A packing hall sends cartons and wrapped bundles from a low line to a conveyor at high level, and people now carry them up. It needs an enclosed package elevator with roller conveyors: packages roll in from the left, are raised, and roll out to the right.

A small machine builder will make it to order, one customer at a time. It must therefore accept packages that arrive anywhere across the line's width and adjust to different package widths. The high-level conveyor travels separately on a base that a forklift can lift, and must be able to run on the floor before shipping. On site, the customer's steelwork carries it.

The hall is dry and staffed. Operators need a touch screen, a visible machine state and an emergency stop. Fitters must be able to work safely under the raised load. A jam at the entry must be cleared without tools.

| Need | Target or limit |
|---|---|
| Yearly volume | 12 |
| Payload per trip | 50 kg |
| Package length | 250 to 600 mm |
| Package width, height | up to 240 mm, up to 350 mm |
| Arriving line, carrying height | 700 mm |
| Leaving line, carrying height | 2,900 mm |
| Speed of neighbouring conveyors | 20 m/min |
| Rate | 3 packages a minute |
| Waiting room at high level | two of the longest packages |
| Overall height | 3,500 mm |
| Floor bay, doors shut, without the high conveyor | 2,600 x 2,000 mm |
| Mass, everything shipped | 1,000 kg |
| Supply | 400 V three-phase, 2 kW continuous |
| Reach to the lift | ISO 13857; 850 mm through any opening that admits an arm |

---

**What 2,200 mm in 20 seconds asks for**

The rise is 2,900 − 700 = 2,200 mm. Three packages a minute leave 20 s for loading, rising, discharging and returning. A 50 kg package weighs 490 N. At a roller pitch of 77 mm, even a 250 mm package always lies on three rollers, so each carries about 164 N.

| Choice | Taken | Alternative, and why it loses |
|---|---|---|
| Way up | one carriage that goes up and down | an inclined belt at 25° needs 2,200 / tan 25° = 4,700 mm of floor; the bay has 2,600 |
| | | circulating shelves carry more packages, but one carriage should make the rate |
| Guiding | both guides behind the deck | guides at four corners add two more to align, in front where the panels and cabinet go |
| Hoist | two toothed belts | chains need oil above the packages |
| Balance | no counterweight | a counterweight saves torque that the gearmotor has to spare, and adds mass |

**A deck that hangs forward of its mast**

The deck's centre lies 420 mm ahead of the belts. Carriage and deck are estimated at 89 kg, so the loaded weight is 139 x 9.81 = 1,364 N. Main wheels 410 mm apart in height take the tilt: 1,364 x 420 / 410 / 2 = about 700 N a wheel, or up to 950 N with the whole package over one side. Eight polyurethane wheels run on the fronts and backs of two 50 mm square tubes, and four more hold the carriage sideways. Eccentric hubs take up the play.

Each carriage arm is 10 mm plate, 144 mm high at its root. With the whole package and half the carriage on one arm, 927 N at 300 mm gives 278 Nm and about 8 MPa.

The columns are 350 x 50 x 6 channels. Strength doesn't set their depth. Wheels, belt loop and ties stand one behind another from y = 772 to 1,104, and the channel is clear from 766 to 1,104.

**Lift drive**

- Pulleys with 40 teeth of 10 mm pitch wind 400 mm a turn. 1,400 rpm / 20 = 70 rpm gives 467 mm/s.
- Reaching that speed within 200 mm takes 0.55 m/s², so the pull is 139 x (9.81 + 0.55) = 1,440 N, or 92 Nm at the shaft.
- The 1.1 kW motor gives 7.5 x 20 x 0.8 = 120 Nm.
- The 20 Nm spring brake gives 400 Nm at the shaft, against 87 Nm from the standing load.
- The head shaft is 40 mm thick, with each bearing 64 mm from its belt. At 940 N in each strand the bending is 1,880 x 64 = 120 Nm, about 22 MPa through the keyway before any notch effect. The overhung gearmotor bends the shaft at its right bearing: 284 N of weight x 208 mm = 59 Nm, and 120 Nm / 160 mm = 750 N of torque reaction x 152 mm = 114 Nm at right angles to it. Together that is about 128 Nm on the full section, 20 MPa.

The carriage has 80 mm beyond each level. A final limit opens after 15 mm, relay and brake use 47 mm in 0.1 s, and braking about 10 mm. That leaves 8 mm, but a descending carriage also gains speed while neither motor nor brake holds it. This has to be worked out with the rotor's inertia, and a longer overtravel or a faster brake chosen if 80 mm is too little. If the carriage still arrives at full speed, it brings 0.5 x 139 x 0.467² = 15 J, and its weight adds at most 1,364 N x 50 mm = 68 J, against two buffers of 60 J each. The motor's rotor, still turning, adds some tens of joules, and only 37 J are left for it. Its energy must be calculated and larger buffers fitted if it is more; then a stop at full speed is to be tested.

**Three beds and two gaps**

Infeed, deck and exit are 700, 990 and 1,800 mm long. Each has one 24 V motor roller that turns its neighbours through short ribbed belts. At 2.4 Nm it pushes with 96 N, and at 127 rpm it matches the line at 20 m/min. A motor outside each bed would need a mount and a guard of its own.

The lower gap puts 78 mm between roller centres. At the top, two idle rollers on the frame make the steps 68, 44 and 75 mm, so no gap is much wider than the normal pitch.

The lane on the deck is 270 mm wide. Its rails can be set farther apart but hardly closer, as their 135 mm rods end 2 mm behind the brackets. Its front rail has a 15° lead-in, 490 mm long, that reaches the front edge of the bed and so gathers packages from the whole infeed ahead of its rear guide rail. That rail by itself would leave out the last 92 mm of the rollers, so it has a 15° lead-in too, 92 / sin 15° = 355 mm long.

**Keeping arms out**

Polycarbonate panes, aluminium panels and steel sheets at the back close the tower. The infeed runs under a hood whose mouth is 900 mm from the tower's inner face. Its lid lifts by hand on counterbalanced hinges, and a coded switch stops the machine. A steel screen closes the pit under the infeed. The right side is open only above 2,855 mm. From the floor that is out of reach, as ISO 13857 asks for 2,700 mm, but not from a platform beside the exit conveyor.

Under the front guard, a slot 40 mm high would admit an arm less than 450 mm from the lowered deck. A flat bar on the base's front angle narrows it to 15 mm. The front panel has no cable slot of its own, which would lie less than 200 mm ahead of the deck; all cables pass behind the cabinet. In the sheet under the base, a notch with room for a hand at the plug would be 80 mm wide. The socket therefore sits low enough for the plug to be turned from below, and covers a notch of 36 mm.

**Pieces for twelve machines a year**

At this volume no piece repays a mould or die. Stock sections and flat blanks cover nearly everything.

| Pieces | Material | Process and what it asks |
|---|---|---|
| Base, columns, front frame | S235 | sawn, drilled, welded, powder coated; guide tracks masked |
| Carriage plates | S235, 6 and 10 mm | laser, tapped, welded; flat outlines |
| Head shaft, foot axle | C45 | sawn bright bar, turned, milled, ground |
| Roller tubes, axles | S235 | sawn; tubes have plain ends, axles are tapped at both |
| Bed plates, belt guards | 304 | laser; guards bent |
| Guide rails | 304 tube | cut and bent |
| Guard posts and rails | 6063-T6 | sawn from profile with one slot or two |
| Hood frame | 6063-T6 square tube | sawn, pressed on bought nylon joints |
| Panels; panes | 5052-H32; PC | laser; routed |
| Covers, back panels | DC01 | laser, some bent |

Bought parts include the gearmotor, belts, pulleys, bearings, wheels, motor rollers, enclosure, touch panel, signal column and all electronics.

**Cables**

Cables for the mast leave the cabinet's back, cross the pit in a steel trunking and climb a wire tray. Those for the infeed and the fitted exit conveyor run inside the front posts. A flat travelling cable feeds the deck. The exit conveyor plugs in beside the bridge rollers, or under the base for trials on the floor. Emergency stop, hood switch and both final limits share one stop circuit.

**Assembly and service**

1. Weld and coat the base, columns, front frame and carriage.
2. Bolt down the left column, add ties, sensor rails, carriage and foot axle, then close with the right column.
3. Fit the head shaft, belts and gearmotor. Jack screws pull the foot axle down to tension the belts.
4. Lay the deck on its arms, then add the front frame, infeed, guards and cabinet.
5. Lay the exit conveyor on its steel pallet.

For work below the carriage, a 16 mm bolt on each column is shot into a catch with the lift 1,040 mm up. Short bolts could be reached only with the mast's middle back panel off, while the brake alone holds the carriage. These are 220 mm long and pass through the columns' rear flanges and that panel, so they are shot from outside with it closed. They are pushed in once the back panels are on. A 40 mm window in each column, behind the side pane, shows the bolt in its catch. A padlock through a cross hole holds each bolt back while the lift runs; the two padlocks aren't in the model yet and must be added to its parts.

**Check against the brief**

The model that follows still lacks the entry gate, longer rail rods and the padlocks, and can't be released without them; the mass and a guard over the exit conveyor wait for the buyer's answers.

| Target | Verdict |
|---|---|
| 12 a year | met; no dedicated tooling |
| 50 kg | met by calculation: 92 Nm needed, 120 Nm available |
| Package length | met: three rollers under 250 mm; 600 mm fits the infeed |
| Package width, height | met for the largest: 270 mm lane, 395 mm under the hood frame; missed for setting the lane to narrower packages: longer rail rods must be drawn, with room for them in the tower |
| 700 and 2,900 mm | met: roller tops at 675 + 25 = 700 mm, and bridge rollers 2,200 mm higher |
| 20 m/min | met: 19.9 |
| 3 a minute | to be tested: two trips of 5.6 s and two transfers of 3 s make about 17 s, which leaves under 3 s for the gate to open and shut |
| Two packages waiting | met: 1,800 mm bed |
| Height | met: 3,486 mm over the cover's bolts |
| Floor bay | met: 2,275 x 1,744 mm over motor and door controls |
| 1,000 kg | missed: estimated at about 1,107 kg, to be weighed; can the buyer accept this plus the gate? If not, thinner walls for columns, base, front frame and mast ties must be worked out |
| 400 V, 2 kW | met at rated load, with motor efficiency taken as 80%: 1.1 / 0.8 + 0.2 = about 1.6 kW; starts draw more |
| Reach | missed at the hood's mouth: see below; open at the exit: will anyone stand at the high level? If so, a guard over the exit conveyor must be added |
| Arrival anywhere across the line | to be tested: with 2 mm from its bend, the infeed's rear lead-in takes in 2 + 355 x sin 15° = 94 mm, and 92 mm of the rollers lie behind the rail; how heavy packages slide along the 15° rails must be tried |
| Forklift base, trials on the floor | met: fork openings 520 x 90 mm; socket under the base |
| Operator controls | met: touch panel, signal column, stop button |
| Work under the load; jam at the entry | work under the load met: both service bolts are shot from outside and seen in their catches, and all 1,364 N on one bolt, 15 mm from its body, gives about 51 MPa, where C45 yields above 300; jam met only if the gate, like the lid, lifts by hand |

**Weak spots**

- The hood's mouth admits more than an arm. The customer's conveyor must stand in it, and the risk is judged on site.
- Only photocells and control stop a package at the end of the infeed; there is no gate. A powered one, interlocked with the lift, must shut the tower's entry whenever the deck moves or is away, against packages and against anyone who leans in through the hood, and must lift by hand once stopped, to free a package jammed under it. Its room and mass have to be worked out.
- The 0.1 s allowed for relay and brake must be measured.

design.py (build123d, millimetres) builds the pieces and their assembly, and ends with product, the parts list, where each made piece names the folder of its shop programs. Its other words: bodies: what moves as one, the first standing still; joins: how the copies of a body hold; joints: a tree, each at 0 in the pose drawn; stops: copies that meet at the end of a range; couples: gears, screws, belts and cables; followers: pushed along until they touch; cables: drawn only; order: each copy with the way it comes from, and how far; show: about six seconds of the product at work; slings: cloth or cord fast to two bodies; carries: the load of its use; yearly: how many are made in a year; spec: the ratings, loads, sizes and flows of such a product; drives: what moves each axis; tools: tool points with their payload. Part 1 of 6:

FILE: design.py
"""Enclosed package elevator: a hooded infeed conveyor, a belt lift with a roller deck, and the exit conveyor on its shipping pallet."""

import math
from collections import defaultdict, namedtuple

from build123d import *


X, Y, Z = Vector(1, 0, 0), Vector(0, 1, 0), Vector(0, 0, 1)
LEFT, RIGHT = SIDES = (-1, 1)
UPRIGHT = (Align.CENTER, Align.CENTER, Align.MIN)
ACROSS = {"X": Plane.YZ, "Y": Plane.ZX, "Z": Plane.XY}
CLEAR = {4: 4.5, 5: 5.5, 6: 6.6, 8: 9, 10: 11, 12: 13.5, 14: 15.5}  # ISO 273 clearance holes
PITCH = {4: 0.7, 5: 0.8, 6: 1, 8: 1.25, 10: 1.5, 12: 1.75, 14: 2, 16: 2, 20: 1.5}  # M20 is the cable gland's fine thread
LEAD_IN, SHAFT_FIT = 0.5, 0.04  # chamfer on shaft ends; ground off the shafts for their H7 bores
PRESS, BARB = 0.08, 0.2  # interference of pressed-in plastic parts, and how far their barbs stand out
Section, Key, Flare = namedtuple("Section", "w h wall"), namedtuple("Key", "w h length depth"), namedtuple("Flare", "length angle")

# ---- Main sizes
HALF, DEPTH, PROFILE = 585, 1130, 35
INNER = HALF - PROFILE
BASE_TOP, HOOD_TOP, SILL, GUARD_TOP = 235, 1130, 2855, 3260
ENTRY, EXIT = 700, 2900
OVERTRAVEL = 80  # to the buffers: 15 to trip a final limit, 47 in the 0.1 s that relay and brake need, 10 to brake
STROKE = EXIT - ENTRY

# ---- Base
BASE_BEAM = Section(120, 120, 8)
BASE_X, BASE_BOTTOM, BASE_MID = HALF - BASE_BEAM.w / 2, BASE_TOP - BASE_BEAM.h, BASE_TOP - BASE_BEAM.h / 2
CROSS_BEAM, CROSS_Y = Section(80, 100, 5), (260, 620, 1085)
CROSS_LENGTH, CROSS_TOP, BASE_BACK = 2 * (HALF - BASE_BEAM.w), BASE_MID + CROSS_BEAM.h / 2, CROSS_Y[-1] + CROSS_BEAM.w / 2
FOOT_GUARD_X, PLUG_NOTCH = (-400, 0, 400), (36, 38)  # screws of the sheet that shuts the pit off from below, and its notch for the plug, which the socket covers
FRONT_ANGLE, FRONT_ANGLE_HALF = Section(60, 80, 6), 540
SLOT_BAR = (25, 3)  # a flat bar on the front angle narrows the slot under the front guard to 15
SKIRT_T, SKIRT_OUT, SKIRT_TOP, SKIRT_START = 3, 80, 227, 60
NOSE_END = {LEFT: 305, RIGHT: 495}
FEET_Y = (80, 1050)
ANGLE_HOLES_X = (-236, -70, 10)
ANGLE_SEAT, ANGLE_SEAT_Y, ANGLE_SEAT_T, ANGLE_BOLT_X = 52, (-30, 70), 8, 514  # a plate under each end of the front angle
SOCKET_X, SOCKET_Z, SOCKET_HOLES = -104, 151, (-26, 26)
INLET_HOLES, INLET_NECK, GLAND_D = (-35, 35), 24, 20
APEX = (HALF, 0, SKIRT_TOP)
NOSE_TOE = (FRONT_ANGLE_HALF, SKIRT_T - FRONT_ANGLE.w, BASE_BOTTOM + FRONT_ANGLE.wall)
SKIRT_TOE = (HALF + SKIRT_OUT, SKIRT_START, BASE_BOTTOM)
SKIRT = [(HALF, DEPTH, SKIRT_TOP), APEX, SKIRT_TOE, (HALF + SKIRT_OUT, DEPTH, BASE_BOTTOM)]
SKIRT_CORNER = [APEX, NOSE_TOE, SKIRT_TOE]
NOSE = {side: [APEX, (x, 0, SKIRT_TOP), (x, *NOSE_TOE[1:]), NOSE_TOE] for side, x in NOSE_END.items()}

# ---- Mast
COLUMN = Section(350, 50, 6)
MAST_FRONT, COLUMN_TOP, FOOT_T = 760, 3280, 12
MAST_BACK, MAST_MID, COLUMN_FOOT = MAST_FRONT + COLUMN.w, MAST_FRONT + COLUMN.w / 2, BASE_TOP + FOOT_T
COLUMN_LENGTH, WEB_X = COLUMN_TOP - COLUMN_FOOT, INNER - COLUMN.wall
FLANGE_HOLES_X, FLANGE_HOLES_Z = 533, (3200, 3245)
GUIDE, GUIDE_Y = Section(50, 50, 4), 857
FOOT_PLATE_X, FOOT_PLATE_Y, COLUMN_BOLTS_Y = (450, INNER), (725, 1125), (742, 1020, 1075)
TIE, TIE_LENGTH, TIES_Z = Section(40, 100, 6), 1080, (345, 1235, 2395, 3210)
TIE_BOLT_X, TIE_BOLT_DZ = 522, 25
TIE_FRONT = MAST_BACK - COLUMN.wall - TIE.w
BACK_T, BACK_LAP, BACK_SCREW_IN = 2, 15, 50  # three panels open the mast from behind
BACK_PANELS = {name: (low + TIE.h / 2 - BACK_LAP, high - TIE.h / 2 + BACK_LAP) for name, low, high in zip(("Lower", "Middle", "Upper"), TIES_Z, TIES_Z[1:])}
BACK_SCREWS_Z = {name: (low + BACK_SCREW_IN, (low + high) / 2, high - BACK_SCREW_IN) for name, (low, high) in BACK_PANELS.items()}
PLATE_T, HEAD_H, HEAD_SLOPE, COVER_T = 10, 200, 100, 2
COVER_REAR_SCREW, COVER_APRON = 300, 30
SENSOR_RAIL, SENSOR_X, SENSOR_SLOT, RAIL_OVERHANG = (40, 8), 335, (32.5, 12.5), 25  # each position switch can be set 10 up or down; the final limits are fixed
FLAG_Z, FLAG_H, SLOW_DOWN = 730, 250, 200  # the flag's leading edge works the switches, and it covers the slow-down switch up to the stop
LOW_STOP, HIGH_STOP = FLAG_Z - FLAG_H / 2, FLAG_Z + FLAG_H / 2 + STROKE
POSITIONS_Z = (LOW_STOP, LOW_STOP + SLOW_DOWN, HIGH_STOP - SLOW_DOWN, HIGH_STOP)
LIMIT_LAND, LIMIT_RAMP, LIMIT_RISE, LIMIT_REACH = 110, 30, 12, 139  # the cam that works the final limits
LIMIT_BARREL, LIMIT_TIP, LIMIT_ROLLER, LIMIT_STROKE, LIMIT_BODY = 18, 34, 10, 6, (30, 56, 36)  # the cam presses their plungers in by 4
TRIP, TRIP_LEAD = 15, 5  # their contacts are open 15 past a level, when the roller is still 5 short of the land
LIMITS_Z = (FLAG_Z - LIMIT_LAND / 2 - TRIP - TRIP_LEAD, FLAG_Z + LIMIT_LAND / 2 + STROKE + TRIP + TRIP_LEAD)
BELT_SWITCH_Z = 425  # a switch behind each belt sees its cords, and loses them if it breaks or goes slack
LOCK_Y, LOCK_Z, LOCK_D, LOCK_BODY, LOCK_STROKE, LOCK_FLANGE_T = 950, 1700, 16, (80, 30), 30, 5  # a bolt on each column holds the raised carriage for service
LOCK_SCREWS = [(x, side * 26) for x in (-15, -65) for side in SIDES]
LOCK_X, LOCK_LENGTH, LOCK_HOLE = WEB_X - LOCK_BODY[1] / 2, 220, 18  # the bolts reach out through the columns' rear flanges and the middle back panel
LOCK_WINDOW, LOCK_WINDOW_Y = 40, 925  # in each column's web; it shows the bolt in its catch
TRAY_X, TRAY_W, TRAY_H, TRAY_WIRE = -150, 100, 45, 4
WAY_X, WAY_W, WAY_SCREWS, WAY_STAGGER = -96, 260, (-143, 143), 20  # the cables' way from the cabinet: a tray behind the front panels, and a trunking across the pit
DROP_TRAY_H, DROP_TRAY_SCREWS, TRUNKING_Y, TRUNKING_H = 35, (-60, 60), (135, 920), 28
SADDLE_H, SADDLE_LANE, TIE_SADDLES_X, BEAM_SADDLES_X = 14, 11.5, (100, 270, 440), (-380, -270, 170, 380)
FLAT_CABLE, LOOP_X, LOOP_Z, HANGERS_Z = (34, 4.2), 100, 480, (865, TIES_Z[2])  # a flat travelling cable hangs from the yoke and the third tie
HANGER_W, HANGER_DROP, HANGER_OUT, HANGER_GRIP, HANGER_SCREWS = 66, 60, 13.5, 30, (-15, 15)

# ---- Lift drive: AT10 belts on 40-tooth pulleys
# At 940 N a strand the head shaft tilts its pulleys by 0.14 degrees and the foot axle by 0.08; the belts allow 0.25
SHAFT_D, JOURNAL_D, SHAFT_Y, SHAFT_Z, FOOT_AXLE_D, AXLE_Z = 40, 30, 960, 3375, 50, 300
SHAFT_X, SHOULDER_R = (-490, 720), 2
AXLE_LENGTH, AXLE_FLAT, AXLE_FLAT_LENGTH = 1084, 40, 33
PULLEY_TEETH, PULLEY_D, PULLEY_W, FLANGE_D, BELT_X, BELT_W, BELT_T = 40, 125.5, 54, 136, 400, 50, 2.25
BELT_FACE = SHAFT_Y - PULLEY_D / 2 - BELT_T
PULLEY_KEY, REDUCER_KEY, HUB_KEYWAY = Key(12, 8, 50, 5), Key(8, 7, 70, 4), 3.3  # DIN 6885 A
BEARING_PITCH, BEARING_BASE, INSERT_R, INSERT_SCREW = 102, 15, 26.5, 43  # UCF208
BEARING_X, BEARING_SPACER_D = 485, 28  # spacers bring each bearing to 64 from its belt
BEARING_SPACER = INNER - PLATE_T - BEARING_X
HUB_D, HUB_SCREW, COLLAR_SCREW = 65, PULLEY_W / 2 + 11, PULLEY_W / 2 + 8
BEARING_BOLTS = [(a * BEARING_PITCH / 2, b * BEARING_PITCH / 2) for a in SIDES for b in SIDES]
TAKE_UP_X, TAKE_UP_W, TAKE_UP_H, TAKE_UP_ROOT = 455, 90, 90, 12
BUFFER_D, BUFFER_H = 50, 50
REDUCER_X, REDUCER_W, WORM_DROP, REDUCER_RATIO, REDUCER_PCD = 672.5, 105, 75, 20, 115  # size 075
REDUCER_BOLTS = [(REDUCER_PCD / 2 * math.cos(math.radians(a)), REDUCER_PCD / 2 * math.sin(math.radians(a))) for a in (45, 135, 225, 315)]
SHOULDER_X = REDUCER_X - REDUCER_W / 2  # the end bolt clamps the reducer's hollow shaft against it
KEYS = ((-BELT_X, SHAFT_D, PULLEY_KEY), (BELT_X, SHAFT_D, PULLEY_KEY), (REDUCER_X, JOURNAL_D, REDUCER_KEY))
MOTOR_NM, MOTOR_RPM, REDUCER_EFFICIENCY = 7.5, 1400, 0.8
TORQUE_T, TORQUE_Y, TORQUE_Z = 8, (860, 1035), (3030, 3435)
TORQUE_X = SHOULDER_X - TORQUE_T
PILLAR_D, PILLAR_PIN, PILLAR_ROOT, PILLAR_Z = 40, 20, 0.8, 3215  # the torque plate floats on it between two rubber bushes
BUSH_T, BUSH_FITTED, BUSH_NECK = 12, 10.5, 30
PILLAR_LENGTH, PIN_LENGTH = TORQUE_X - BUSH_FITTED - INNER, TORQUE_T + 2 * BUSH_FITTED
SWITCH_BOX_Y, SWITCH_BOX_Z, SWITCH_BOX_SCREWS, SWITCH_GLANDS = 902, 3107, (-45, 45), (-20, 20)
MOTOR_CABLE_Y, MOTOR_CABLE_Z, GROMMET_D = TIE_FRONT + TIE.w / 2, 3135, 25
WASHER_D, WASHER_T, END_COVER_T = 40, 6, 3

# ---- Roller beds; s runs along a bed, y from its front face, z from the rollers' axes
ROLLER_D, ROLLER_WALL, ROLLER_PITCH, AXLE_D = 50, 1.5, 77, 12
BED_T, BED_W, BED_OUTER, BED_TOP, BED_BOTTOM, REAR_TOP = 4, 500, 540, 19, -91, 42
BED_SPAN = BED_OUTER - 2 * BED_T
TUBE_Y = (9, 497)
HEAD_D, LANES_Y, LANE_W, DRIVE_BELT_T = 43, (512, 523), 6, 2
BED_TIE_D, BED_TIE_Z, BRACKET_Z, CELL_Z, BEAM_Z = 20, -69, -34, 5, 70
GUARD_T, GUARD_LIP, GUARD_APRON, GUARD_SCREW_Z = 1.5, 22, -12, 31
RAIL_D, RAIL_WALL, RAIL_Z, RAILS_Y, FLARE_R = 20, 1.5, 129, (125, 415), 60
FLARE = Flare(140, 8)
FUNNEL, FUNNEL_S = Flare(490, 15), 500  # the deck's front rail gathers packages from the infeed's whole width
INFEED_FLARE = Flare(355, 15)  # the infeed's rear rail gathers them from the last 92 of its rollers; the swivel clamps fit both
ROD_D, ROD_LENGTH, SHORT_ROD, CLAMP_REACH, JAW_BACK = 12, 135, 75, 30, 5  # the clamps' jaws end 5 behind the face that guides
BOX_W, BOX_H, BOX_D, BOX_Z, BOX_SCREWS = 130, 90, 45, -60, (-35, 35)
BOX_OFFSET, GLAND_AT = 185, (-BOX_W / 2 - 20, 18, 22)
BOX_ENTRIES, BOX_ENTRY_Y = (-40, -20, 0, 20, 40), -36
NOSE_LENGTH, NOSE_BOTTOM = 105, -61
Rail = namedtuple("Rail", "start length")
Bed = namedtuple("Bed", "name length first count motor ties brackets guards screws rail rails_y spare")


def gaps(first, *numbers):
    """The places midway behind these rollers."""
    return tuple(first + (n + 0.5) * ROLLER_PITCH for n in numbers)


GAP_S = 688  # the infeed's last beam, which a package breaks if it stands in the gap to the deck
INFEED = Bed("Infeed", 700, 49, 9, 2, (*gaps(49, 0), 680), gaps(49, 1, 6), [(0, 700)], (*gaps(49, 0, 7), GAP_S), Rail(370, 325), (None, RAILS_Y[1]), [])
DECK = Bed("Deck", 990, 33, 13, 5, (25, 495, 965), gaps(33, 2, 9), [(0, 990)], gaps(33, 0, 11), Rail(155, 833), RAILS_Y, [])
OUTFEED = Bed("Exit", 1800, 62, 23, 9, gaps(62, 1, 8, 20), gaps(62, 1, 8, 20), [(0, 870), (871, 1800)], gaps(62, 0, 9, 11, 21), Rail(130, 1630), (125, 440),
              [(18, -36), (56, -36), (507, -69), (1716, -10), (1732, -48), (1774, -48), (1744, -77)])
GAUGE_S, GAUGE_Z = 305, 160
FUNNEL_STRAIGHT = DECK.rail.start + DECK.rail.length - FUNNEL_S
EXIT_PLATE_AT = (1150, -50)  # the exit bed's own rating plate
LONG_RAIL = 1720  # the exit bed's rear rail, which reaches past its end
BED_FRONT, BED_Z, BED_GAP = 205, ENTRY - ROLLER_D / 2, 10
DECK_START = -DECK.length / 2
INFEED_START = DECK_START - BED_GAP - INFEED.length
BED_SEAT = BED_Z + BED_BOTTOM
LUG_W, LUG_H, LUG_T = 40, 45, 6
LEG, LEG_BOTTOM, LEG_TOP = Section(50, 25, 4), 130, BED_Z - 20
LEG_FOOT_W, LEG_FOOT_D = 50, 55
LEG_X = INFEED_START + INFEED.ties[0]
BRIDGE_X, BRIDGE_RISE, GAP_ROLLER_D = 530, 30, 30  # two idle rollers bridge the gap from the raised deck to the exit, at pitches of 68, 44 and 75
BRIDGE_Z, GAP_ROLLER_AT = EXIT - ROLLER_D / 2, (44, (ROLLER_D - GAP_ROLLER_D) / 2)
BRIDGE_LUG = [(-25, -BRIDGE_RISE), (15, -BRIDGE_RISE), (15, -17), (57, -17), (57, 62), (-25, 62)]  # the fitted exit bed's side plates butt against the lugs' ends
DOCK_HOLES, BRIDGE_CELL, BRIDGE_CELL_RISE = [(22, 36), (44, 36)], -12, 20  # for its splice plates, and for the beam that watches the upper gap

# ---- Carriage
WHEEL_D, WHEEL_W, HUB_LENGTH, TYRE_SQUEEZE, ECCENTRIC = 60, 25, 40, 0.2, 1  # turning its hub sets a wheel 1 in or out
CHEEK_X, CHEEK_Y, CHEEK_TOP = 480, (775, 940), 900
CHEEK_BOTTOM = COLUMN_FOOT + BUFFER_H + OVERTRAVEL + PLATE_T
ARM_TIP, ARM_TIP_H, ARM_ROOT_Z = 190, 40, 440
WHEELS_Y = [GUIDE_Y + side * ((GUIDE.h + WHEEL_D) / 2 - TYRE_SQUEEZE) for side in SIDES]
CHEEK_FOOT, CHEEK_HEEL_Z = 50, 420
WHEELS_Z, SIDE_WHEELS_Z, SIDE_WHEEL_X = (455, 865), (510, 750), WEB_X - GUIDE.w - WHEEL_D / 2 + TYRE_SQUEEZE
YOKE_BOTTOM, YOKE_WINDOW, YOKE_FRONT = 430, (600, 330), BELT_FACE - PLATE_T
CLAMP, CLAMP_T, CLAMPS_Z = (75, 200), 24, (560, 780)  # clamp plate for 50 AT10
CLAMP_BOLTS = [(side * 29.5, 50 * n - 75) for side in SIDES for n in range(4)]
FLAG_LENGTH, SENSOR_GAP = 132, 2
BUFFER_X, BUFFER_LOW_Y, BUFFER_TOP_Y = CHEEK_X + PLATE_T / 2, 800, 912
STOP_T, STOP_Z, STOP_X, STOP_Y = 15, CHEEK_TOP + PLATE_T + STROKE + OVERTRAVEL + BUFFER_H, (460, WEB_X), (GUIDE_Y + GUIDE.h / 2, 940)
CATCH, CATCH_NOTCH, CATCH_Z = (50, 80), (22, 30), 660  # the service bolts shoot into its notch

# ---- Front frame
POST, POST_TOP = Section(80, 80, 6), 3255
POST_X, POST_Y = INNER - POST.w / 2, PROFILE + POST.h / 2
POST_FOOT_Y, POST_BOLTS_Y = (PROFILE, 190), (138, 170)
BEAM, BEAMS_Z, BEAM_LENGTH = Section(40, 80, 4), (1075, 2100, 3215), 2 * (INNER - POST.w)
SIDE_TIE = Section(80, 40, 4)
SIDE_TIES = [*((side, BRIDGE_Z - BRIDGE_RISE - SIDE_TIE.w / 2) for side in SIDES), (LEFT, BED_SEAT - SIDE_TIE.w / 2)]
TIE_PLATE_T, TIE_PLATE_H, TIE_PLATE_BOLTS = 8, 160, (-65, -100)
SIDE_TIE_LENGTH = MAST_FRONT - TIE_PLATE_T - PROFILE - POST.h
STAND_OFF_D, STAND_OFF_LENGTH = 20, 31
TOWER_EARTH = (90, PROFILE + BEAM.w, BEAMS_Z[0])
MULLION, MULLION_Y = Section(40, 40, 3), 430  # it stands behind the right panes
MULLION_LENGTH = SIDE_TIES[1][1] - SIDE_TIE.w / 2 - BASE_TOP - TIE_PLATE_T
POST_WAY_Y, POST_WAY_Z, POST_OUTLET_Z = 62, 1135, 560  # cables run inside the posts to the infeed and to the exit's socket
TOP_SOCKET_Z, SOCKET_FEED, SOCKET_FEED_D = 3020, 20, 14

# ---- Guard: 35 mm slotted profile round 6 mm panes and 4 mm panels
PANE_T, PANEL_T, SLOT_W, SLOT_DEPTH, PORT_D, PROFILE_WALL, PROFILE_WEB, PROFILE_EDGE = 6, 4, 8, 12, 5, 3, 13, 1
MID, PANEL_PLAY, GASKET_GRIP = PROFILE / 2, 2, 0.25  # each edge lies 10 deep in a clamping gasket, whose back lets a pane grow with heat
FIX_SINK, SINK_D, COUNTERSINK_D = MID - PROFILE_WEB / 2, 11, 13.5
FRONT_SPAN, SIDE_SPAN = 2 * INNER, DEPTH - 3 * PROFILE
FRONT_RAILS = (BASE_TOP + MID, 808, 2198, GUARD_TOP - MID)
SIDE_RAILS = {LEFT: (HOOD_TOP + MID, 2105, SILL - MID, SILL + MID, GUARD_TOP - MID), RIGHT: (BASE_TOP + MID, 1372.5, 2105, SILL - MID)}
REAR_POST_TOP = {LEFT: 3400, RIGHT: SILL}
POST_SCREWS_Z = {LEFT: (1210, 2765, 2965, 3160), RIGHT: (345, 1753, 2762)}
FRONT_FIX, SIDE_FIX = 35, 30  # from the ends of a rail to the screws that hold it to the steel
ACCESS_D, ACCESS_HOLES = 36, [(-372, 1018), (372, 1018), (-385, 2061), (475, 2061)]
PANEL_HOLE_D, PANEL_HOLES = 9, [(-480, 1097), (-480, 1055), (-313, 1071), (-272, 1046), (421, 1070)]
PANE_FIX_X, PANE_FIX_Z, PANE_FIX_D, PANE_BOSS = 532, 3208, 8, MID - PANE_T / 2
BLANK, BLANK_AT, BLANK_T, BLANK_LAP = (304, 204), (182, 577), 3, 16  # the hatch to the deck's junction box
BLANK_SCREWS, BLANK_COUNTERSINK = [(a * (BLANK[0] - BLANK_LAP) / 2, b * (BLANK[1] - BLANK_LAP) / 2) for a in SIDES for b in SIDES], 9

# ---- Infeed guard and hood
HOOD_LEFT, HOOD_DEPTH, LOWER_TOP = -1450, 830, 715
HOOD_TUBE, SPIGOT, RIVET_NUT_D = Section(PROFILE, PROFILE, 2), 30, 7
HOOD_MID, HOOD_SPAN = (HOOD_LEFT - HALF) / 2, -HALF - HOOD_LEFT - 2 * PROFILE
LID_GAP = 2
LID_SPAN, LID_BOTTOM, LID_BACK = HOOD_SPAN - 2 * (PROFILE + LID_GAP), LOWER_TOP + PROFILE, HOOD_DEPTH - PROFILE - LID_GAP
REAR_BOTTOM = BASE_TOP + PROFILE
SILL_X, SILL_SCREW, GUARD_FEET_Y = -1380, 10, (95, 765)
STRAP, STRAP_T, STRAPS_Z, STRAP_FIX = (65, 30), 6, (338, 624), 70
FILLER_Z, FILLER_SCREWS_Z = (BASE_TOP + 2, HOOD_TOP - 2), (560, 1000)  # it shuts the slot between hood and column
# A screen shuts the pit off and runs on under the infeed, so that the way round it to the lift is 850 or more
SCREEN_T, SCREEN_Y, SCREEN_Z, SCREEN_LIP = 2, (PROFILE + 2, HOOD_DEPTH - PROFILE - 2), (BASE_TOP + 2, 502), 40
SCREEN_END, SCREEN_SCREWS_Y, SCREEN_SCREWS_Z, LEG_SCREW_Y, LEG_SCREW_Z = LEG_X + LEG.w / 2, (POST_Y, 778), (290, 440), 15, 480
STRIP_X, STRIP_Y, STRIP_SCREWS_X = (SCREEN_END + 2 * SCREEN_T, -HALF - PROFILE - 2), (SCREEN_Y[1] - 20, HOOD_DEPTH - 2), (-950, -760)
STRIP_SCREW_Y = SCREEN_Y[1] - 10
HINGES_X, HINGE_SCREWS_X, HINGE_R, LEAF_T, LID_OPEN = (-300, 300), (-20, 20), 8, 7, 70  # open, the handle is under 1850 high
HINGE_Y = HOOD_DEPTH - PROFILE - LID_GAP / 2
HANDLE_PITCH, INTERLOCK_X, INTERLOCK_SCREWS, INTERLOCK_T, INTERLOCK_GAP = 120, 150, (-39, 39), 13, 3
PANE_LAP, PANE_SCREW_IN = 30, 70

# ---- Control cabinet, a catalogue enclosure; x from its middle, z from its underside
CAB_X, CAB_Z, CAB_W, CAB_H, CAB_D, CAB_T = 50, 1150, 800, 1000, 276, 2
DOOR_D, DOOR_FRONT, DOOR_GAP = 18, -298, 2
DOOR_H = CAB_H - 2 * DOOR_GAP
MOUTH_X, MOUTH_Z, RIM_H, GASKET_W, GASKET_T = (-366, 376), (26, 974), 14.5, 10, 8  # the rim round the mouth presses 2.5 into the door's foam
PANEL_HOLE = 22.5  # IEC 60947-5-1 mounting hole
HMI, HMI_Z, HMI_CUTOUT = (483, 337), 617, (465, 319)  # 19 inch comfort panel
HMI_BODY, HMI_CLAMPS_X, HMI_SLOT, HMI_CLAMP_SCREW = (463, 317, 22), (-170, 0, 170), (16, (-18, -14)), 7  # six clamps draw it onto its gasket from behind
HMI_PORT = ((-210, -165), (-150, -127))
HMI_MASK, HMI_DISPLAY = (448, (-122, 162)), (410, (-108, 124))
HMI_TAPE_T, HMI_TAPE_LAP, HMI_PLAY = 0.5, 15, 0.3  # mask and display lie on foam tape, with play all round to grow with heat
BUTTONS_X, BUTTON_Z, ISOLATOR_Z, BEACON_Y = (-160, -80, 0, 80, 160), 190, 832, -213
LATCH_X, LATCHES_Z, SPINDLE = 355, (100, 900), 8
CAM_T, CAM_W, CAM_REACH, CAM_FLAT, CAM_RAMP = 4, 20, 37, 22, 2.5
PIVOT_IN, PIVOT_D, PIVOT_PIN, KNUCKLE_R, ARM_H, ARM_X = 8, 5, 14, 4.5, 13, (14, 19)  # concealed hinges
PIVOT, DOOR_OPEN = (PIVOT_IN - CAB_W / 2, DOOR_FRONT + PIVOT_IN), 120
BOSS_D, LUG_BOSS = 16, 16  # the enclosure's tapped bosses
VENT, VENT_CUTOUT, VENT_Y, VENTS_Z, VENT_SCREWS = 136, 104, -112, {LEFT: 845, RIGHT: 152}, [(-60, -60), (60, 60)]
CAB_LUG, CAB_LUG_T, CAB_LUG_EYE, CAB_LUG_FIX = (80, 40), 4, 15, 53
CAB_LUGS = [(side * x, z) for x, z in ((440, 975), (355, -45)) for side in SIDES]
LUG_BOLTS = [(x - math.copysign(CAB_LUG_FIX, x), z) for x, z in CAB_LUGS[:2]]
PAN_W, PAN_D, PAN_H, PAN_ANGLE, PAN_SCREWS_X = 660, 130, 80, Section(50, 75, 5), (-310, 0, 310)
PAN_SCREW_Z, PAN_HOLES_X, FLOOR_SCREW_Y = -64, (-256, -230), 30
ENTRY_AT, ENTRY_CUTOUT, ENTRY_SCREWS, ENTRY_HOLES, ENTRY_PITCH = (-130, 55), (278, 36), (-152, 152), 17, 16
ENTRY_X = [(n - (ENTRY_HOLES - 1) / 2) * ENTRY_PITCH for n in range(ENTRY_HOLES)]
INLET_X = CAB_X + ENTRY_AT[0] + ENTRY_X[0]
BACKPLATE_W, BACKPLATE_Z, BACKPLATE_BOLTS = 720, (130, 950), [(side * 335, z) for side in SIDES for z in (155, 925)]
BACKPLATE_T = 3
BACKPLATE_FACE = -CAB_T - STAND_OFF_LENGTH - BACKPLATE_T
DIN_X, DIN_LENGTH, DINS_Z, DIN_SCREWS = -115, 460, (830, 560, 280), (-215, 215)  # EN 60715 top-hat rail 35 x 7.5
DUCT_X, DUCT_LENGTH, DUCT_SLOTS, DUCTS_Z, DUCT_SCREWS = -100, 480, 40, (705, 400), (-200, 200)
INVERTER_AT, RESISTOR_AT, UNIT_H, UNIT_SCREWS = (195, 555), (300, 555), 186, (-105, 105)
SHELL_EARTH, DOOR_EARTH, DROP_Y = (100, 70), (-280, 130), 87

# ---- Pallet, with the exit conveyor on it
PALLET_AT, PALLET_TURN, PALLET_LENGTH, PALLET_DEPTH = (-534, -900), 6, 1200, 700
BOARD, BLOCK, BLOCK_H = Section(80, 30, 2), Section(80, 40, 2), 90
BOARDS_Y = (BOARD.w / 2, PALLET_DEPTH / 2, PALLET_DEPTH - BOARD.w / 2)
FILLER_LENGTH = (PALLET_DEPTH - 3 * BOARD.w) / 2
BEARER, BEARER_LENGTH, BEARERS_X = Section(50, 20, 3), 580, (50, 935)
PALLET_TOP = 2 * BOARD.h + BLOCK_H
OUTFEED_AT = (-336, 55, PALLET_TOP + BEARER.h - BED_BOTTOM)


# ================================================================ Features that many pieces share


def drill(d, depth, way, points):
    """Holes from these points along way."""
    if points:
        with Locations(*[Plane(Vector(*p), z_dir=way) for p in points]):
            Cylinder(d / 2, depth, align=UPRIGHT, mode=Mode.SUBTRACT)


def tap_blind(size, depth, way, points):
    """Blind threads, drilled three pitches deeper."""
    drill(size, depth, way, points)
    drill(size - PITCH[size], depth + 3 * PITCH[size], way, points)


def boss(d, length, way, points=((0, 0, 0),)):
    """Cylinders from these points along way."""
    with Locations(*[Plane(Vector(*p), z_dir=way) for p in points]):
        Cylinder(d / 2, length, align=UPRIGHT)


def block(x, y, z, mode=Mode.ADD):
    """A box between three pairs of limits; a single number is a width about the origin."""
    limits = [sorted(v) if isinstance(v, tuple) else (-v / 2, v / 2) for v in (x, y, z)]
    with Locations(tuple((a + b) / 2 for a, b in limits)):
        Box(*(b - a for a, b in limits), mode=mode)


def corner_radius(section):
    return min(2 * section.wall, 8)


def box_section(section):
    with BuildSketch() as sketch:
        RectangleRounded(section.w, section.h, corner_radius(section))
        inside, radius = (section.w - 2 * section.wall, section.h - 2 * section.wall), corner_radius(section) - section.wall
        if radius:
            RectangleRounded(*inside, radius, mode=Mode.SUBTRACT)
        else:
            Rectangle(*inside, mode=Mode.SUBTRACT)
    return sketch.sketch


def channel_section(section):
    with BuildSketch() as sketch:
        Rectangle(section.w, section.h, align=(Align.CENTER, Align.MIN))
        with Locations((0, section.wall)):
            Rectangle(section.w - 2 * section.wall, section.h, align=(Align.CENTER, Align.MIN), mode=Mode.SUBTRACT)
    return sketch.sketch


def angle_section(section):
    with BuildSketch() as sketch:
        Rectangle(section.w, section.wall, align=Align.MIN)
        Rectangle(section.wall, section.h, align=Align.MIN)
    return sketch.sketch


def outline(points, radius=0):
    with BuildSketch() as sketch:
        with BuildLine():
            Polyline(*points, close=True)
        make_face()
        if radius:
            fillet(sketch.vertices(), radius)
    return sketch.sketch


def rectangle(x, y, radius=0):
    """A rectangle between two pairs of limits; a single number is a width about the origin."""
    (x0, x1), (y0, y1) = [v if isinstance(v, tuple) else (-v / 2, v / 2) for v in (x, y)]
    return outline([(x0, y0), (x1, y0), (x1, y1), (x0, y1)], radius)


def bent_section(points, t):
    """The section of a sheet t thick whose outside runs through points and turns left; its inside radius is t."""
    corners = [Vector(*p) for p in points]
    inward = [Z.cross(b - a).normalized() for a, b in zip(corners, corners[1:])]
    inside = [p + (a + b) * t / (1 + a.dot(b)) for p, a, b in zip(corners, inward[:1] + inward, inward + inward[-1:])]
    with BuildSketch() as sketch:
        with BuildLine():
            FilletPolyline(*corners, radius=2 * t)
            FilletPolyline(*inside, radius=t)
            Line(corners[0], inside[0])
            Line(corners[-1], inside[-1])
        make_face()
    return sketch.sketch


def stock(section, axis, start, end, mode=Mode.ADD):
    """A length of this section along an axis."""
    extrude(ACROSS[axis].offset(start) * section, end - start, dir=ACROSS[axis].z_dir, mode=mode)


def pierce(d, t, points):
    """Holes through a flat plate t thick."""
    drill(d, t, Z, [(x, y, 0) for x, y in points])


def plane_of(points):
    a, b, c = (Vector(*p) for p in points[:3])
    return Plane(a, x_dir=b - a, z_dir=(b - a).cross(c - a))


def cut_tube(section, axis, length):
    with BuildPart() as piece:
        stock(box_section(section), axis, 0, length)
    return piece.part


def sloped_plate(points):
    with BuildPart() as piece:
        stock(outline([tuple(plane_of(points).to_local_coords(Vector(*p)))[:2] for p in points]), "Z", 0, SKIRT_T)
    return piece.part


def bush(d, bore, length):
    with BuildPart() as piece:
        boss(d, length, Z)
        chamfer(piece.edges().filter_by(GeomType.CIRCLE), LEAD_IN)
        drill(bore, length, Z, [(0, 0, 0)])
    return piece.part


def round_bar(d, axis, start, end):
    """Round bar with a lead-in at both ends."""
    with BuildPart() as bar:
        boss(d, end - start, ACROSS[axis].z_dir, [tuple(ACROSS[axis].z_dir * start)])
        chamfer(bar.edges().filter_by(GeomType.CIRCLE), LEAD_IN)
    return bar.part


def rollers(bed):
    return [bed.first + n * ROLLER_PITCH for n in range(bed.count)]


def box_place(bed):
    return rollers(bed)[bed.motor] + BOX_OFFSET


def photocells(bed):
    """Their places along the bed, and the heights of their beams."""
    return [(s, BEAM_Z) for s in bed.screws if bed is not OUTFEED] + [(GAUGE_S, GAUGE_Z)] * (bed is INFEED)


def side_bars(side):
    """The heights of the side rails that are screwed to the steel."""
    return SIDE_RAILS[side][1:-1]


def flare_way(flare):
    return (-X).rotate(Axis.Z, flare.angle)


def knee(flare):
    """Where a guide rail's bend runs out into its lead-in."""
    return (Y.rotate(Axis.Z, flare.angle) - Y) * FLARE_R


SIDE_FIX_Y = (2 * PROFILE + SIDE_FIX, DEPTH - PROFILE - SIDE_FIX)


# ================================================================ Base


def make_base_beam():
    top = BASE_BEAM.h / 2
    with BuildPart() as piece:
        stock(box_section(BASE_BEAM), "Y", 0, DEPTH)
        drill(8, BASE_BEAM.wall, -Z, [(0, y, top) for y in POST_BOLTS_Y + COLUMN_BOLTS_Y])
        drill(6, BASE_BEAM.wall, -Z, [(0, MULLION_Y + dy, top) for dy in TIE_PLATE_BOLTS])
        drill(CLEAR[12], BASE_BEAM.wall, -Z, [(0, SHAFT_Y, top)])  # room for the jack screw
        drill(16, BASE_BEAM.wall, Z, [(0, y, -top) for y in FEET_Y])
    return piece.part


def cross_beam():
    add(cut_tube(CROSS_BEAM, "X", CROSS_LENGTH))
    drill(5, CROSS_BEAM.wall, Z, [(CROSS_LENGTH / 2 + x, 0, -CROSS_BEAM.h / 2) for x in FOOT_GUARD_X])


def make_cross_beam():
    with BuildPart() as piece:
        cross_beam()
        drill(6, CROSS_BEAM.wall, -Z, [(CROSS_LENGTH / 2 + WAY_X + dx, side * WAY_STAGGER, CROSS_BEAM.h / 2) for dx in WAY_SCREWS for side in SIDES])
    return piece.part


def make_rear_beam():
    """The supply cable passes through it, from a gland in front to the inlet behind."""
    x, face = CROSS_LENGTH / 2 + INLET_X, CROSS_BEAM.w / 2
    with BuildPart() as piece:
        cross_beam()
        drill(5, CROSS_BEAM.wall, -Y, [(x + dx, face, 0) for dx in INLET_HOLES])
        drill(INLET_NECK + 1, CROSS_BEAM.wall, -Y, [(x, face, 0)])
        drill(GLAND_D, CROSS_BEAM.wall, Y, [(x, -face, 0)])
    return piece.part


def make_foot_guard():
    w, depth = PLUG_NOTCH
    with BuildPart() as piece:
        stock(rectangle(CROSS_LENGTH - 6, (2, CROSS_Y[-1] + 20), 5), "Z", -BACK_T, 0)
        stock(Pos(SOCKET_X, 0) * rectangle(w, 2 * depth, 15), "Z", -BACK_T, 0, Mode.SUBTRACT)
        drill(CLEAR[5], BACK_T, -Z, [(x, y, 0) for x in FOOT_GUARD_X for y in CROSS_Y])
    return piece.part


def make_front_angle():
    with BuildPart() as piece:
        stock(angle_section(FRONT_ANGLE), "X", -FRONT_ANGLE_HALF, FRONT_ANGLE_HALF)
        drill(5, FRONT_ANGLE.wall, Y, [(-SOCKET_X - dx, 0, SOCKET_Z - BASE_BOTTOM) for dx in SOCKET_HOLES])
        pierce(CLEAR[8], FRONT_ANGLE.wall, [(-x, FRONT_ANGLE.w / 2) for x in ANGLE_HOLES_X])
        pierce(8, FRONT_ANGLE.wall, [(side * ANGLE_BOLT_X, FRONT_ANGLE.w / 2) for side in SIDES])
    return piece.part


def make_slot_bar():
    height, t = SLOT_BAR
    with BuildPart() as piece:
        block(CROSS_LENGTH, (-t, 0), (0, height))
    return piece.part


def make_angle_seat():
    with BuildPart() as piece:
        stock(rectangle(ANGLE_SEAT, ANGLE_SEAT_Y, 3), "Z", 0, ANGLE_SEAT_T)
        pierce(CLEAR[8], ANGLE_SEAT_T, [(0, 0)])
    return piece.part


def make_skirt():
    return sloped_plate(SKIRT)


def make_skirt_corner():
    return sloped_plate(SKIRT_CORNER)


def make_left_nose():
    return sloped_plate(NOSE[LEFT])


def make_right_nose():
    return sloped_plate(NOSE[RIGHT])


# ================================================================ Mast


def column(side):
    """A channel that stands with its flanges toward the middle of the mast."""
    def on_web(y, z):
        return (side * (y - MAST_MID), 0, z - COLUMN_FOOT)

    def on_rear_flange(z):
        return (side * COLUMN.w / 2, INNER - TIE_BOLT_X, z - COLUMN_FOOT)

    def on_front_flange(x, z):
        return (-side * COLUMN.w / 2, INNER - x, z - COLUMN_FOOT)

    with BuildPart() as piece:
        stock(channel_section(COLUMN), "Z", 0, COLUMN_LENGTH)
        drill(CLEAR[6], COLUMN.wall, -side * X, [on_rear_flange(z + k * TIE_BOLT_DZ) for z in TIES_Z for k in SIDES])
        drill(6, COLUMN.wall, -side * X, [on_rear_flange(z) for heights in BACK_SCREWS_Z.values() for z in heights])
        drill(LOCK_HOLE, COLUMN.wall, -side * X, [(side * COLUMN.w / 2, INNER - LOCK_X, LOCK_Z - COLUMN_FOOT)])
        drill(LOCK_WINDOW, COLUMN.wall, Y, [on_web(LOCK_WINDOW_Y, LOCK_Z)])
        drill(6, COLUMN.wall, side * X, [on_front_flange(BASE_X, z + dz) for s, z in SIDE_TIES if s == side for dz in TIE_PLATE_BOLTS])
        drill(CLEAR[8], COLUMN.wall, side * X, [on_front_flange(FLANGE_HOLES_X, z) for z in FLANGE_HOLES_Z])
        drill(6, COLUMN.wall, Y, [on_web(SIDE_FIX_Y[1], z) for z in side_bars(side)] + [on_web(LOCK_Y - a, LOCK_Z + b) for a, b in LOCK_SCREWS])
        if side == LEFT:
            drill(6, COLUMN.wall, Y, [on_web(HOOD_DEPTH - MID, z) for z in FILLER_SCREWS_Z] + [on_web(SCREEN_SCREWS_Y[1], z) for z in SCREEN_SCREWS_Z])
        else:
            drill(GROMMET_D, COLUMN.wall, Y, [on_web(MOTOR_CABLE_Y, MOTOR_CABLE_Z)])
    return piece.part


def make_left_column():
    return column(LEFT)


def make_right_column():
    return column(RIGHT)


def make_guide_tube():
    return cut_tube(GUIDE, "Z", COLUMN_LENGTH)


def make_column_foot():
    """Its origin is under the jack screw; the left one lies turned over."""
    with BuildPart() as piece:
        stock(rectangle(tuple(x - BASE_X for x in FOOT_PLATE_X), tuple(y - SHAFT_Y for y in FOOT_PLATE_Y), 3), "Z", 0, FOOT_T)
        pierce(CLEAR[8], FOOT_T, [(0, y - SHAFT_Y) for y in COLUMN_BOLTS_Y])
        pierce(10, FOOT_T, [(0, 0)])
        pierce(8, FOOT_T, [(BUFFER_X - BASE_X, BUFFER_LOW_Y - SHAFT_Y)])
    return piece.part


def make_take_up_plate():
    """A fork in which the foot axle slides while the belts are tensioned."""
    with BuildPart() as piece:
        stock(rectangle(TAKE_UP_W, (0, TAKE_UP_H)), "Z", 0, PLATE_T)
        stock(rectangle(FOOT_AXLE_D + 0.5, (TAKE_UP_ROOT, TAKE_UP_H + 20), 6), "Z", 0, PLATE_T, Mode.SUBTRACT)
    return piece.part


def make_stop_plate():
    with BuildPart() as piece:
        stock(rectangle(tuple(x - BUFFER_X for x in STOP_X), tuple(y - BUFFER_TOP_Y for y in STOP_Y)), "Z", 0, STOP_T)
        pierce(8, STOP_T, [(0, 0)])
    return piece.part


HEAD_OUTLINE = [(0, 0), (COLUMN.w, 0), (COLUMN.w, HEAD_H), (HEAD_SLOPE, HEAD_H), (0, HEAD_H - HEAD_SLOPE)]
COVER_SCREWS = [((HEAD_SLOPE / 2, HEAD_H - HEAD_SLOPE / 2), Vector(-1, 1).normalized()), ((COVER_REAR_SCREW, HEAD_H), Vector(0, 1))]  # place and outward way


def head_plate(side):
    u, v = SHAFT_Y - MAST_FRONT, SHAFT_Z - COLUMN_TOP
    with BuildPart() as piece:
        stock(outline(HEAD_OUTLINE, COVER_T), "Z", 0, PLATE_T)
        if side == LEFT:
            pierce(64, PLATE_T, [(u, v)])
        else:
            stock(Pos(u, v) * rectangle(SHAFT_D + 6, (-SHAFT_D / 2 - 6, HEAD_H), 10), "Z", 0, PLATE_T, Mode.SUBTRACT)  # the shaft drops in here
        pierce(CLEAR[14], PLATE_T, [(u + a, v + b) for a, b in BEARING_BOLTS])
        for (a, b), out in COVER_SCREWS:
            tap_blind(5, 12, -out, [(a, b, PLATE_T / 2)])
    return piece.part


def make_left_head_plate():
    return head_plate(LEFT)


def make_right_head_plate():
    return head_plate(RIGHT)


def make_head_cover():
    t, lean = COVER_T, COVER_T * math.tan(math.radians(22.5))
    path = [(COLUMN.w + t, -COVER_APRON), (COLUMN.w + t, HEAD_H + t), (HEAD_SLOPE - lean, HEAD_H + t), (-t, HEAD_H - HEAD_SLOPE + lean), (-t, 0)]
    with BuildPart() as piece:
        stock(bent_section(path, t), "X", -INNER, INNER)
        for (a, b), out in COVER_SCREWS:
            drill(CLEAR[5], t, Vector(0, out.X, out.Y), [(side * (INNER - PLATE_T / 2), a, b) for side in SIDES])
    return piece.part


def make_mast_tie():
    with BuildPart() as piece:
        stock(box_section(TIE), "X", -TIE_LENGTH / 2, TIE_LENGTH / 2)
        drill(6, TIE.wall, -Y, [(side * TIE_BOLT_X, TIE.w / 2, k * TIE_BOLT_DZ) for side in SIDES for k in SIDES])
        drill(6, TIE.wall, Y, [(x, -TIE.w / 2, 0) for x in (-SENSOR_X, SENSOR_X, TRAY_X, *(LOOP_X + dx for dx in HANGER_SCREWS))])
    return piece.part


def make_top_tie():
    with BuildPart() as piece:
        add(make_mast_tie())
        drill(5, TIE.wall, Z, [(x, 0, -TIE.h / 2) for x in TIE_SADDLES_X])
    return piece.part


def back_panel(name):
    low, high = BACK_PANELS[name]
    with BuildPart() as piece:
        stock(rectangle(2 * INNER - 2, (0, high - low), 2), "Z", 0, BACK_T)
        pierce(CLEAR[6], BACK_T, [(side * TIE_BOLT_X, z - low) for side in SIDES for z in BACK_SCREWS_Z[name]])
    return piece.part


def make_lower_back_panel():
    """Its apron shuts the foot pulleys off, down to the rear beam."""
    low = BACK_PANELS["Lower"][0]
    shoulder, edge = COLUMN_FOOT + 2 - low, CROSS_TOP + 3 - low
    with BuildPart() as piece:
        add(back_panel("Lower"))
        with BuildSketch():
            add(rectangle(2 * INNER - 2, (shoulder, BACK_LAP), 2))
            add(rectangle(2 * FOOT_PLATE_X[0] - 4, (edge, 0), 2))
        extrude(amount=BACK_T)
        pierce(16, BACK_T, [(side * TIE_BOLT_X, TIES_Z[0] + k * TIE_BOLT_DZ - low) for side in SIDES for k in SIDES])  # clear of the lowest tie's bolts
    return piece.part


def make_middle_back_panel():
    """The service bolts pass through it."""
    with BuildPart() as piece:
        add(back_panel("Middle"))
        pierce(LOCK_HOLE, BACK_T, [(side * LOCK_X, LOCK_Z - BACK_PANELS["Middle"][0]) for side in SIDES])
    return piece.part


def make_upper_back_panel():
    return back_panel("Upper")


def sensor_rail(side):
    """x runs up the mast; an ear reaches out behind the belt."""
    (w, t), ear = SENSOR_RAIL, (BELT_SWITCH_Z - TIES_Z[0], -side * (BELT_X - SENSOR_X))
    with BuildPart() as piece:
        with BuildSketch():
            add(rectangle((-RAIL_OVERHANG, TIES_Z[-1] - TIES_Z[0] + RAIL_OVERHANG), w, 3))
            add(Pos(ear[0], 0) * rectangle(w, tuple(sorted((0, ear[1] - side * w / 2))), 3))
            if side == RIGHT:
                with Locations(*[(z - TIES_Z[0], 0) for z in POSITIONS_Z]):
                    SlotOverall(*SENSOR_SLOT, mode=Mode.SUBTRACT)
        extrude(amount=t)
        pierce(SENSOR_SLOT[1], t, [ear] + [(z - TIES_Z[0], 0) for z in LIMITS_Z if side == LEFT])
        pierce(CLEAR[6], t, [(z - TIES_Z[0], 0) for z in TIES_Z])
    return piece.part


def make_limit_rail():
    return sensor_rail(LEFT)


def make_position_rail():
    return sensor_rail(RIGHT)


# ================================================================ Lift drive


def key_outline(key):
    with BuildSketch() as sketch:
        SlotOverall(key.length, key.w)
    return sketch.sketch


def stepped_bar(d, pin, root, start, shoulder, end, axis):
    """A bar with a thinner end, rounded at the root of its shoulder and tapped for the bolt that clamps against it."""
    r, c, way = d / 2, LEAD_IN, axis.direction
    with BuildPart() as bar:
        boss(d, shoulder - start, way, [tuple(way * start)])
        boss(pin, end - shoulder, way, [tuple(way * shoulder)])
        rims = bar.edges().filter_by(GeomType.CIRCLE).group_by(axis)
        fillet(rims[1].sort_by(SortBy.RADIUS)[0], root)
        chamfer([edge for edge in bar.edges().filter_by(GeomType.CIRCLE) if edge.arc_center.dot(way) > end - c or edge.radius > r - c and edge.arc_center.dot(way) > start + c], c)
        tap_blind(10, 22, -way, [tuple(way * end)])
    return bar.part


def make_head_shaft():
    with BuildPart() as piece:
        add(stepped_bar(SHAFT_D - SHAFT_FIT, JOURNAL_D - SHAFT_FIT, SHOULDER_R, SHAFT_X[0], SHOULDER_X, SHAFT_X[1], Axis.X))
        chamfer(piece.edges().sort_by(Axis.X)[0], LEAD_IN)
        for x, d, key in KEYS:
            stock(Pos(x, 0) * key_outline(key), "Z", d / 2 - key.depth, d / 2, Mode.SUBTRACT)
    return piece.part


def make_bearing_spacer():
    return bush(BEARING_SPACER_D, CLEAR[14], BEARING_SPACER)


def make_foot_axle():
    end = AXLE_LENGTH / 2
    with BuildPart() as piece:
        add(round_bar(FOOT_AXLE_D - SHAFT_FIT, "X", -end, end))
        for side in SIDES:
            for up in SIDES:
                block((side * (end - AXLE_FLAT_LENGTH), side * end), FOOT_AXLE_D, (up * AXLE_FLAT / 2, up * FOOT_AXLE_D), Mode.SUBTRACT)
        drill(CLEAR[10], AXLE_FLAT, -Z, [(side * BASE_X, 0, AXLE_FLAT / 2) for side in SIDES])
    return piece.part


def make_torque_plate():
    with BuildPart() as piece:
        stock(rectangle(tuple(y - SHAFT_Y for y in TORQUE_Y), tuple(z - SHAFT_Z for z in TORQUE_Z), 10), "Z", 0, TORQUE_T)
        pierce(56, TORQUE_T, [(0, 0)])
        pierce(CLEAR[8], TORQUE_T, REDUCER_BOLTS)
        pierce(BUSH_NECK, TORQUE_T, [(0, PILLAR_Z - SHAFT_Z)])
        pierce(CLEAR[6], TORQUE_T, [(SWITCH_BOX_Y - SHAFT_Y, SWITCH_BOX_Z + dz - SHAFT_Z) for dz in SWITCH_BOX_SCREWS])
    return piece.part


def make_pillar():
    return stepped_bar(PILLAR_D, PILLAR_PIN, PILLAR_ROOT, 0, PILLAR_LENGTH, PILLAR_LENGTH + PIN_LENGTH, Axis.Z)


def make_shaft_washer():
    with BuildPart() as piece:
        boss(WASHER_D, WASHER_T, Z)
        pierce(CLEAR[10], WASHER_T, [(0, 0)])
    return piece.part


# ================================================================ Carriage


def make_cheek():
    """Upright and arm in one plate; its origin is the upright's lower front corner."""
    front, back = CHEEK_Y
    corners = [(front, CHEEK_BOTTOM), (front + CHEEK_FOOT, CHEEK_BOTTOM), (back, CHEEK_HEEL_Z), (back, CHEEK_TOP), (front, CHEEK_TOP), (front, BED_SEAT), (ARM_TIP, BED_SEAT), (ARM_TIP, BED_SEAT - ARM_TIP_H), (front, ARM_ROOT_Z)]
    with BuildPart() as piece:
        stock(outline([(y - front, z - CHEEK_BOTTOM) for y, z in corners], 6), "Z", 0, PLATE_T)
        pierce(CLEAR[10], PLATE_T, [(y - front, z - CHEEK_BOTTOM) for y in WHEELS_Y for z in WHEELS_Z])
        for z in SIDE_WHEELS_Z:  # windows for the side wheels
            stock(Pos(GUIDE_Y + 1 - front, z - CHEEK_BOTTOM) * rectangle(40, 70, 5), "Z", 0, PLATE_T, Mode.SUBTRACT)
    return piece.part

def make_yoke():
    height = CHEEK_TOP - YOKE_BOTTOM
    with BuildPart() as piece:
        stock(rectangle(2 * CHEEK_X, (0, height)), "Z", 0, PLATE_T)
        stock(Pos(0, height / 2) * rectangle(*YOKE_WINDOW, 50), "Z", 0, PLATE_T, Mode.SUBTRACT)
        pierce(CLEAR[10], PLATE_T, [(side * SIDE_WHEEL_X, z - YOKE_BOTTOM) for side in SIDES for z in SIDE_WHEELS_Z])
        pierce(8, PLATE_T, [(side * BELT_X + a, z + b - YOKE_BOTTOM) for side in SIDES for z in CLAMPS_Z for a, b in CLAMP_BOLTS])
        pierce(6, PLATE_T, [(LOOP_X + dx, HANGERS_Z[0] - YOKE_BOTTOM) for dx in HANGER_SCREWS])
    return piece.part


def make_flag():
    with BuildPart() as piece:
        stock(rectangle((0, FLAG_LENGTH), FLAG_H), "Z", 0, PLATE_T)
    return piece.part


def make_limit_cam():
    half, root = LIMIT_LAND / 2, LIMIT_REACH - LIMIT_RISE
    end = half + round(LIMIT_RISE / math.tan(math.radians(LIMIT_RAMP)))
    with BuildPart() as piece:
        stock(outline([(0, -end), (root, -end), (LIMIT_REACH, -half), (LIMIT_REACH, half), (root, end), (0, end)]), "Z", 0, PLATE_T)
    return piece.part


def make_strike_pad():
    """Meets the whole face of a buffer."""
    with BuildPart() as piece:
        stock(rectangle(BUFFER_D, BUFFER_D, 3), "Z", 0, PLATE_T)
    return piece.part


def make_catch():
    (w, h), (depth, gap) = CATCH, CATCH_NOTCH
    with BuildPart() as piece:
        stock(rectangle((0, w), h), "Z", 0, PLATE_T)
        stock(rectangle((w - depth, w + depth), gap, 4), "Z", 0, PLATE_T, Mode.SUBTRACT)
    return piece.part


def make_bed_lug():
    with BuildPart() as piece:
        stock(rectangle(LUG_W, (0, LUG_H)), "Z", 0, LUG_T)
        pierce(CLEAR[8], LUG_T, [(0, BED_TIE_Z - BED_BOTTOM)])
    return piece.part


# ================================================================ Front frame


def frame_post(side):
    def on_side(way, y, z):
        return (way * POST.w / 2, y - POST_Y, z - COLUMN_FOOT)

    with BuildPart() as piece:
        stock(box_section(POST), "Z", 0, POST_TOP - COLUMN_FOOT)
        drill(6, POST.wall, Y, [(side * (INNER - FRONT_FIX - POST_X), -POST.h / 2, z - COLUMN_FOOT) for z in FRONT_RAILS[1:-1]])
        drill(6, POST.wall, -side * X, [on_side(side, SIDE_FIX_Y[0], z) for z in side_bars(side)])
        drill(GROMMET_D, POST.wall, side * X, [on_side(-side, POST_WAY_Y, POST_WAY_Z)])
        if side == LEFT:
            drill(GROMMET_D, POST.wall, X, [on_side(side, POST_WAY_Y, POST_OUTLET_Z)])
            drill(6, POST.wall, X, [on_side(side, SCREEN_SCREWS_Y[0], z) for z in SCREEN_SCREWS_Z])
        else:
            drill(5, POST.wall, -Y, [(dx, POST.h / 2, TOP_SOCKET_Z - COLUMN_FOOT) for dx in SOCKET_HOLES])
            drill(SOCKET_FEED_D, POST.wall, -Y, [(0, POST.h / 2, TOP_SOCKET_Z + SOCKET_FEED - COLUMN_FOOT)])
    return piece.part


def make_left_frame_post():
    return frame_post(LEFT)


def make_right_frame_post():
    return frame_post(RIGHT)


def make_post_foot():
    with BuildPart() as piece:
        stock(rectangle((POST_X - POST.w / 2 - 8 - BASE_X, INNER - BASE_X), POST_FOOT_Y, 3), "Z", 0, FOOT_T)
        pierce(CLEAR[8], FOOT_T, [(0, y) for y in POST_BOLTS_Y])
    return piece.part


def make_frame_beam():
    return cut_tube(BEAM, "X", BEAM_LENGTH)


def make_cable_beam():
    """The lowest frame beam, which carries the drop tray and the cable saddles."""
    with BuildPart() as piece:
        add(make_frame_beam())
        drill(5, BEAM.wall, -Z, [(BEAM_LENGTH / 2 + x, 0, BEAM.h / 2) for x in BEAM_SADDLES_X])
        drill(6, BEAM.wall, -Y, [(BEAM_LENGTH / 2 + WAY_X + dx, BEAM.w / 2, 0) for dx in DROP_TRAY_SCREWS])
    return piece.part


def make_mullion():
    return cut_tube(MULLION, "Z", MULLION_LENGTH)


def make_side_tie():
    return cut_tube(SIDE_TIE, "Y", SIDE_TIE_LENGTH)


def make_tie_plate():
    top = SIDE_TIE.w / 2
    with BuildPart() as piece:
        stock(rectangle(COLUMN.h, (top - TIE_PLATE_H, top), 3), "Z", 0, TIE_PLATE_T)
        pierce(CLEAR[6], TIE_PLATE_T, [(0, dz) for dz in TIE_PLATE_BOLTS])
    return piece.part


def make_bridge_lug():
    with BuildPart() as piece:
        stock(outline(BRIDGE_LUG, 2), "Z", 0, BED_T)
        pierce(CLEAR[8], BED_T, [(0, 0), *DOCK_HOLES])
        pierce(CLEAR[6], BED_T, [GAP_ROLLER_AT])
        pierce(4, BED_T, [(BRIDGE_CELL, BRIDGE_CELL_RISE + z) for z in (CELL_Z, GUARD_SCREW_Z)])
    return piece.part


def make_stand_off():
    return bush(STAND_OFF_D, 8, STAND_OFF_LENGTH)


def make_pane_boss():
    return bush(STAND_OFF_D, 6, PANE_BOSS)


# ================================================================ Guard


def profile_points(slots):
    """Outline and voids of the guard profile, with a panel slot on +x, or on both sides."""
    edge, lip, floor, inside = MID - PROFILE_EDGE, SLOT_W / 2, MID - SLOT_DEPTH, MID - PROFILE_WALL
    plain = [(edge, -MID), (MID, -edge), (MID, edge), (edge, MID)]
    slotted = plain[:2] + [(MID, -lip), (floor, -lip), (floor, lip), (MID, lip)] + plain[2:]
    void = [(-inside, PROFILE_WEB / 2), (inside, PROFILE_WEB / 2), (inside, inside), (-inside, inside)]
    return slotted + [(-x, -y) for x, y in (slotted if slots == 2 else plain)], [void, [(-x, -y) for x, y in void]]


def guard_bar(length, slots=1, joints=(), fixes=(), taps=(), face=-1, rail=False):
    """A length of profile. joints: countersunk holes for the screws into rails; fixes: sunk holes from the outer face; taps: M6 from the back edge."""
    points, voids = profile_points(slots)
    with BuildPart() as piece:
        with BuildSketch():
            add(outline(points))
            add([outline(void) for void in voids], mode=Mode.SUBTRACT)
            Circle(PORT_D / 2, mode=Mode.SUBTRACT)
        extrude(amount=length)
        if joints:
            with Locations(*[Plane((-MID, 0, z), z_dir=-X) for z in joints]):
                CounterSinkHole(CLEAR[6] / 2, COUNTERSINK_D / 2, PROFILE, 90)
        drill(SINK_D, FIX_SINK, -face * Y, [(0, face * MID, z) for z in fixes])
        drill(CLEAR[6], PROFILE, -face * Y, [(0, face * MID, z) for z in fixes])
        drill(6, PROFILE, X, [(-MID, 0, z) for z in taps])
        if rail:
            drill(6, 22, Z, [(0, 0, 0)])
            drill(6, 22, -Z, [(0, 0, length)])
    return piece.part


def above(foot, heights):
    return [z - foot for z in heights]


def make_left_front_post():
    with BuildPart() as piece:
        add(guard_bar(GUARD_TOP - BASE_TOP, joints=above(BASE_TOP, FRONT_RAILS), fixes=above(BASE_TOP, POST_SCREWS_Z[LEFT])))
        drill(6, PROFILE, -Y, [(0, MID, z) for z in above(BASE_TOP, STRAPS_Z)])
        drill(SINK_D, PROFILE_WALL, Y, [(0, -MID, z) for z in above(BASE_TOP, STRAPS_Z)])
    return piece.part
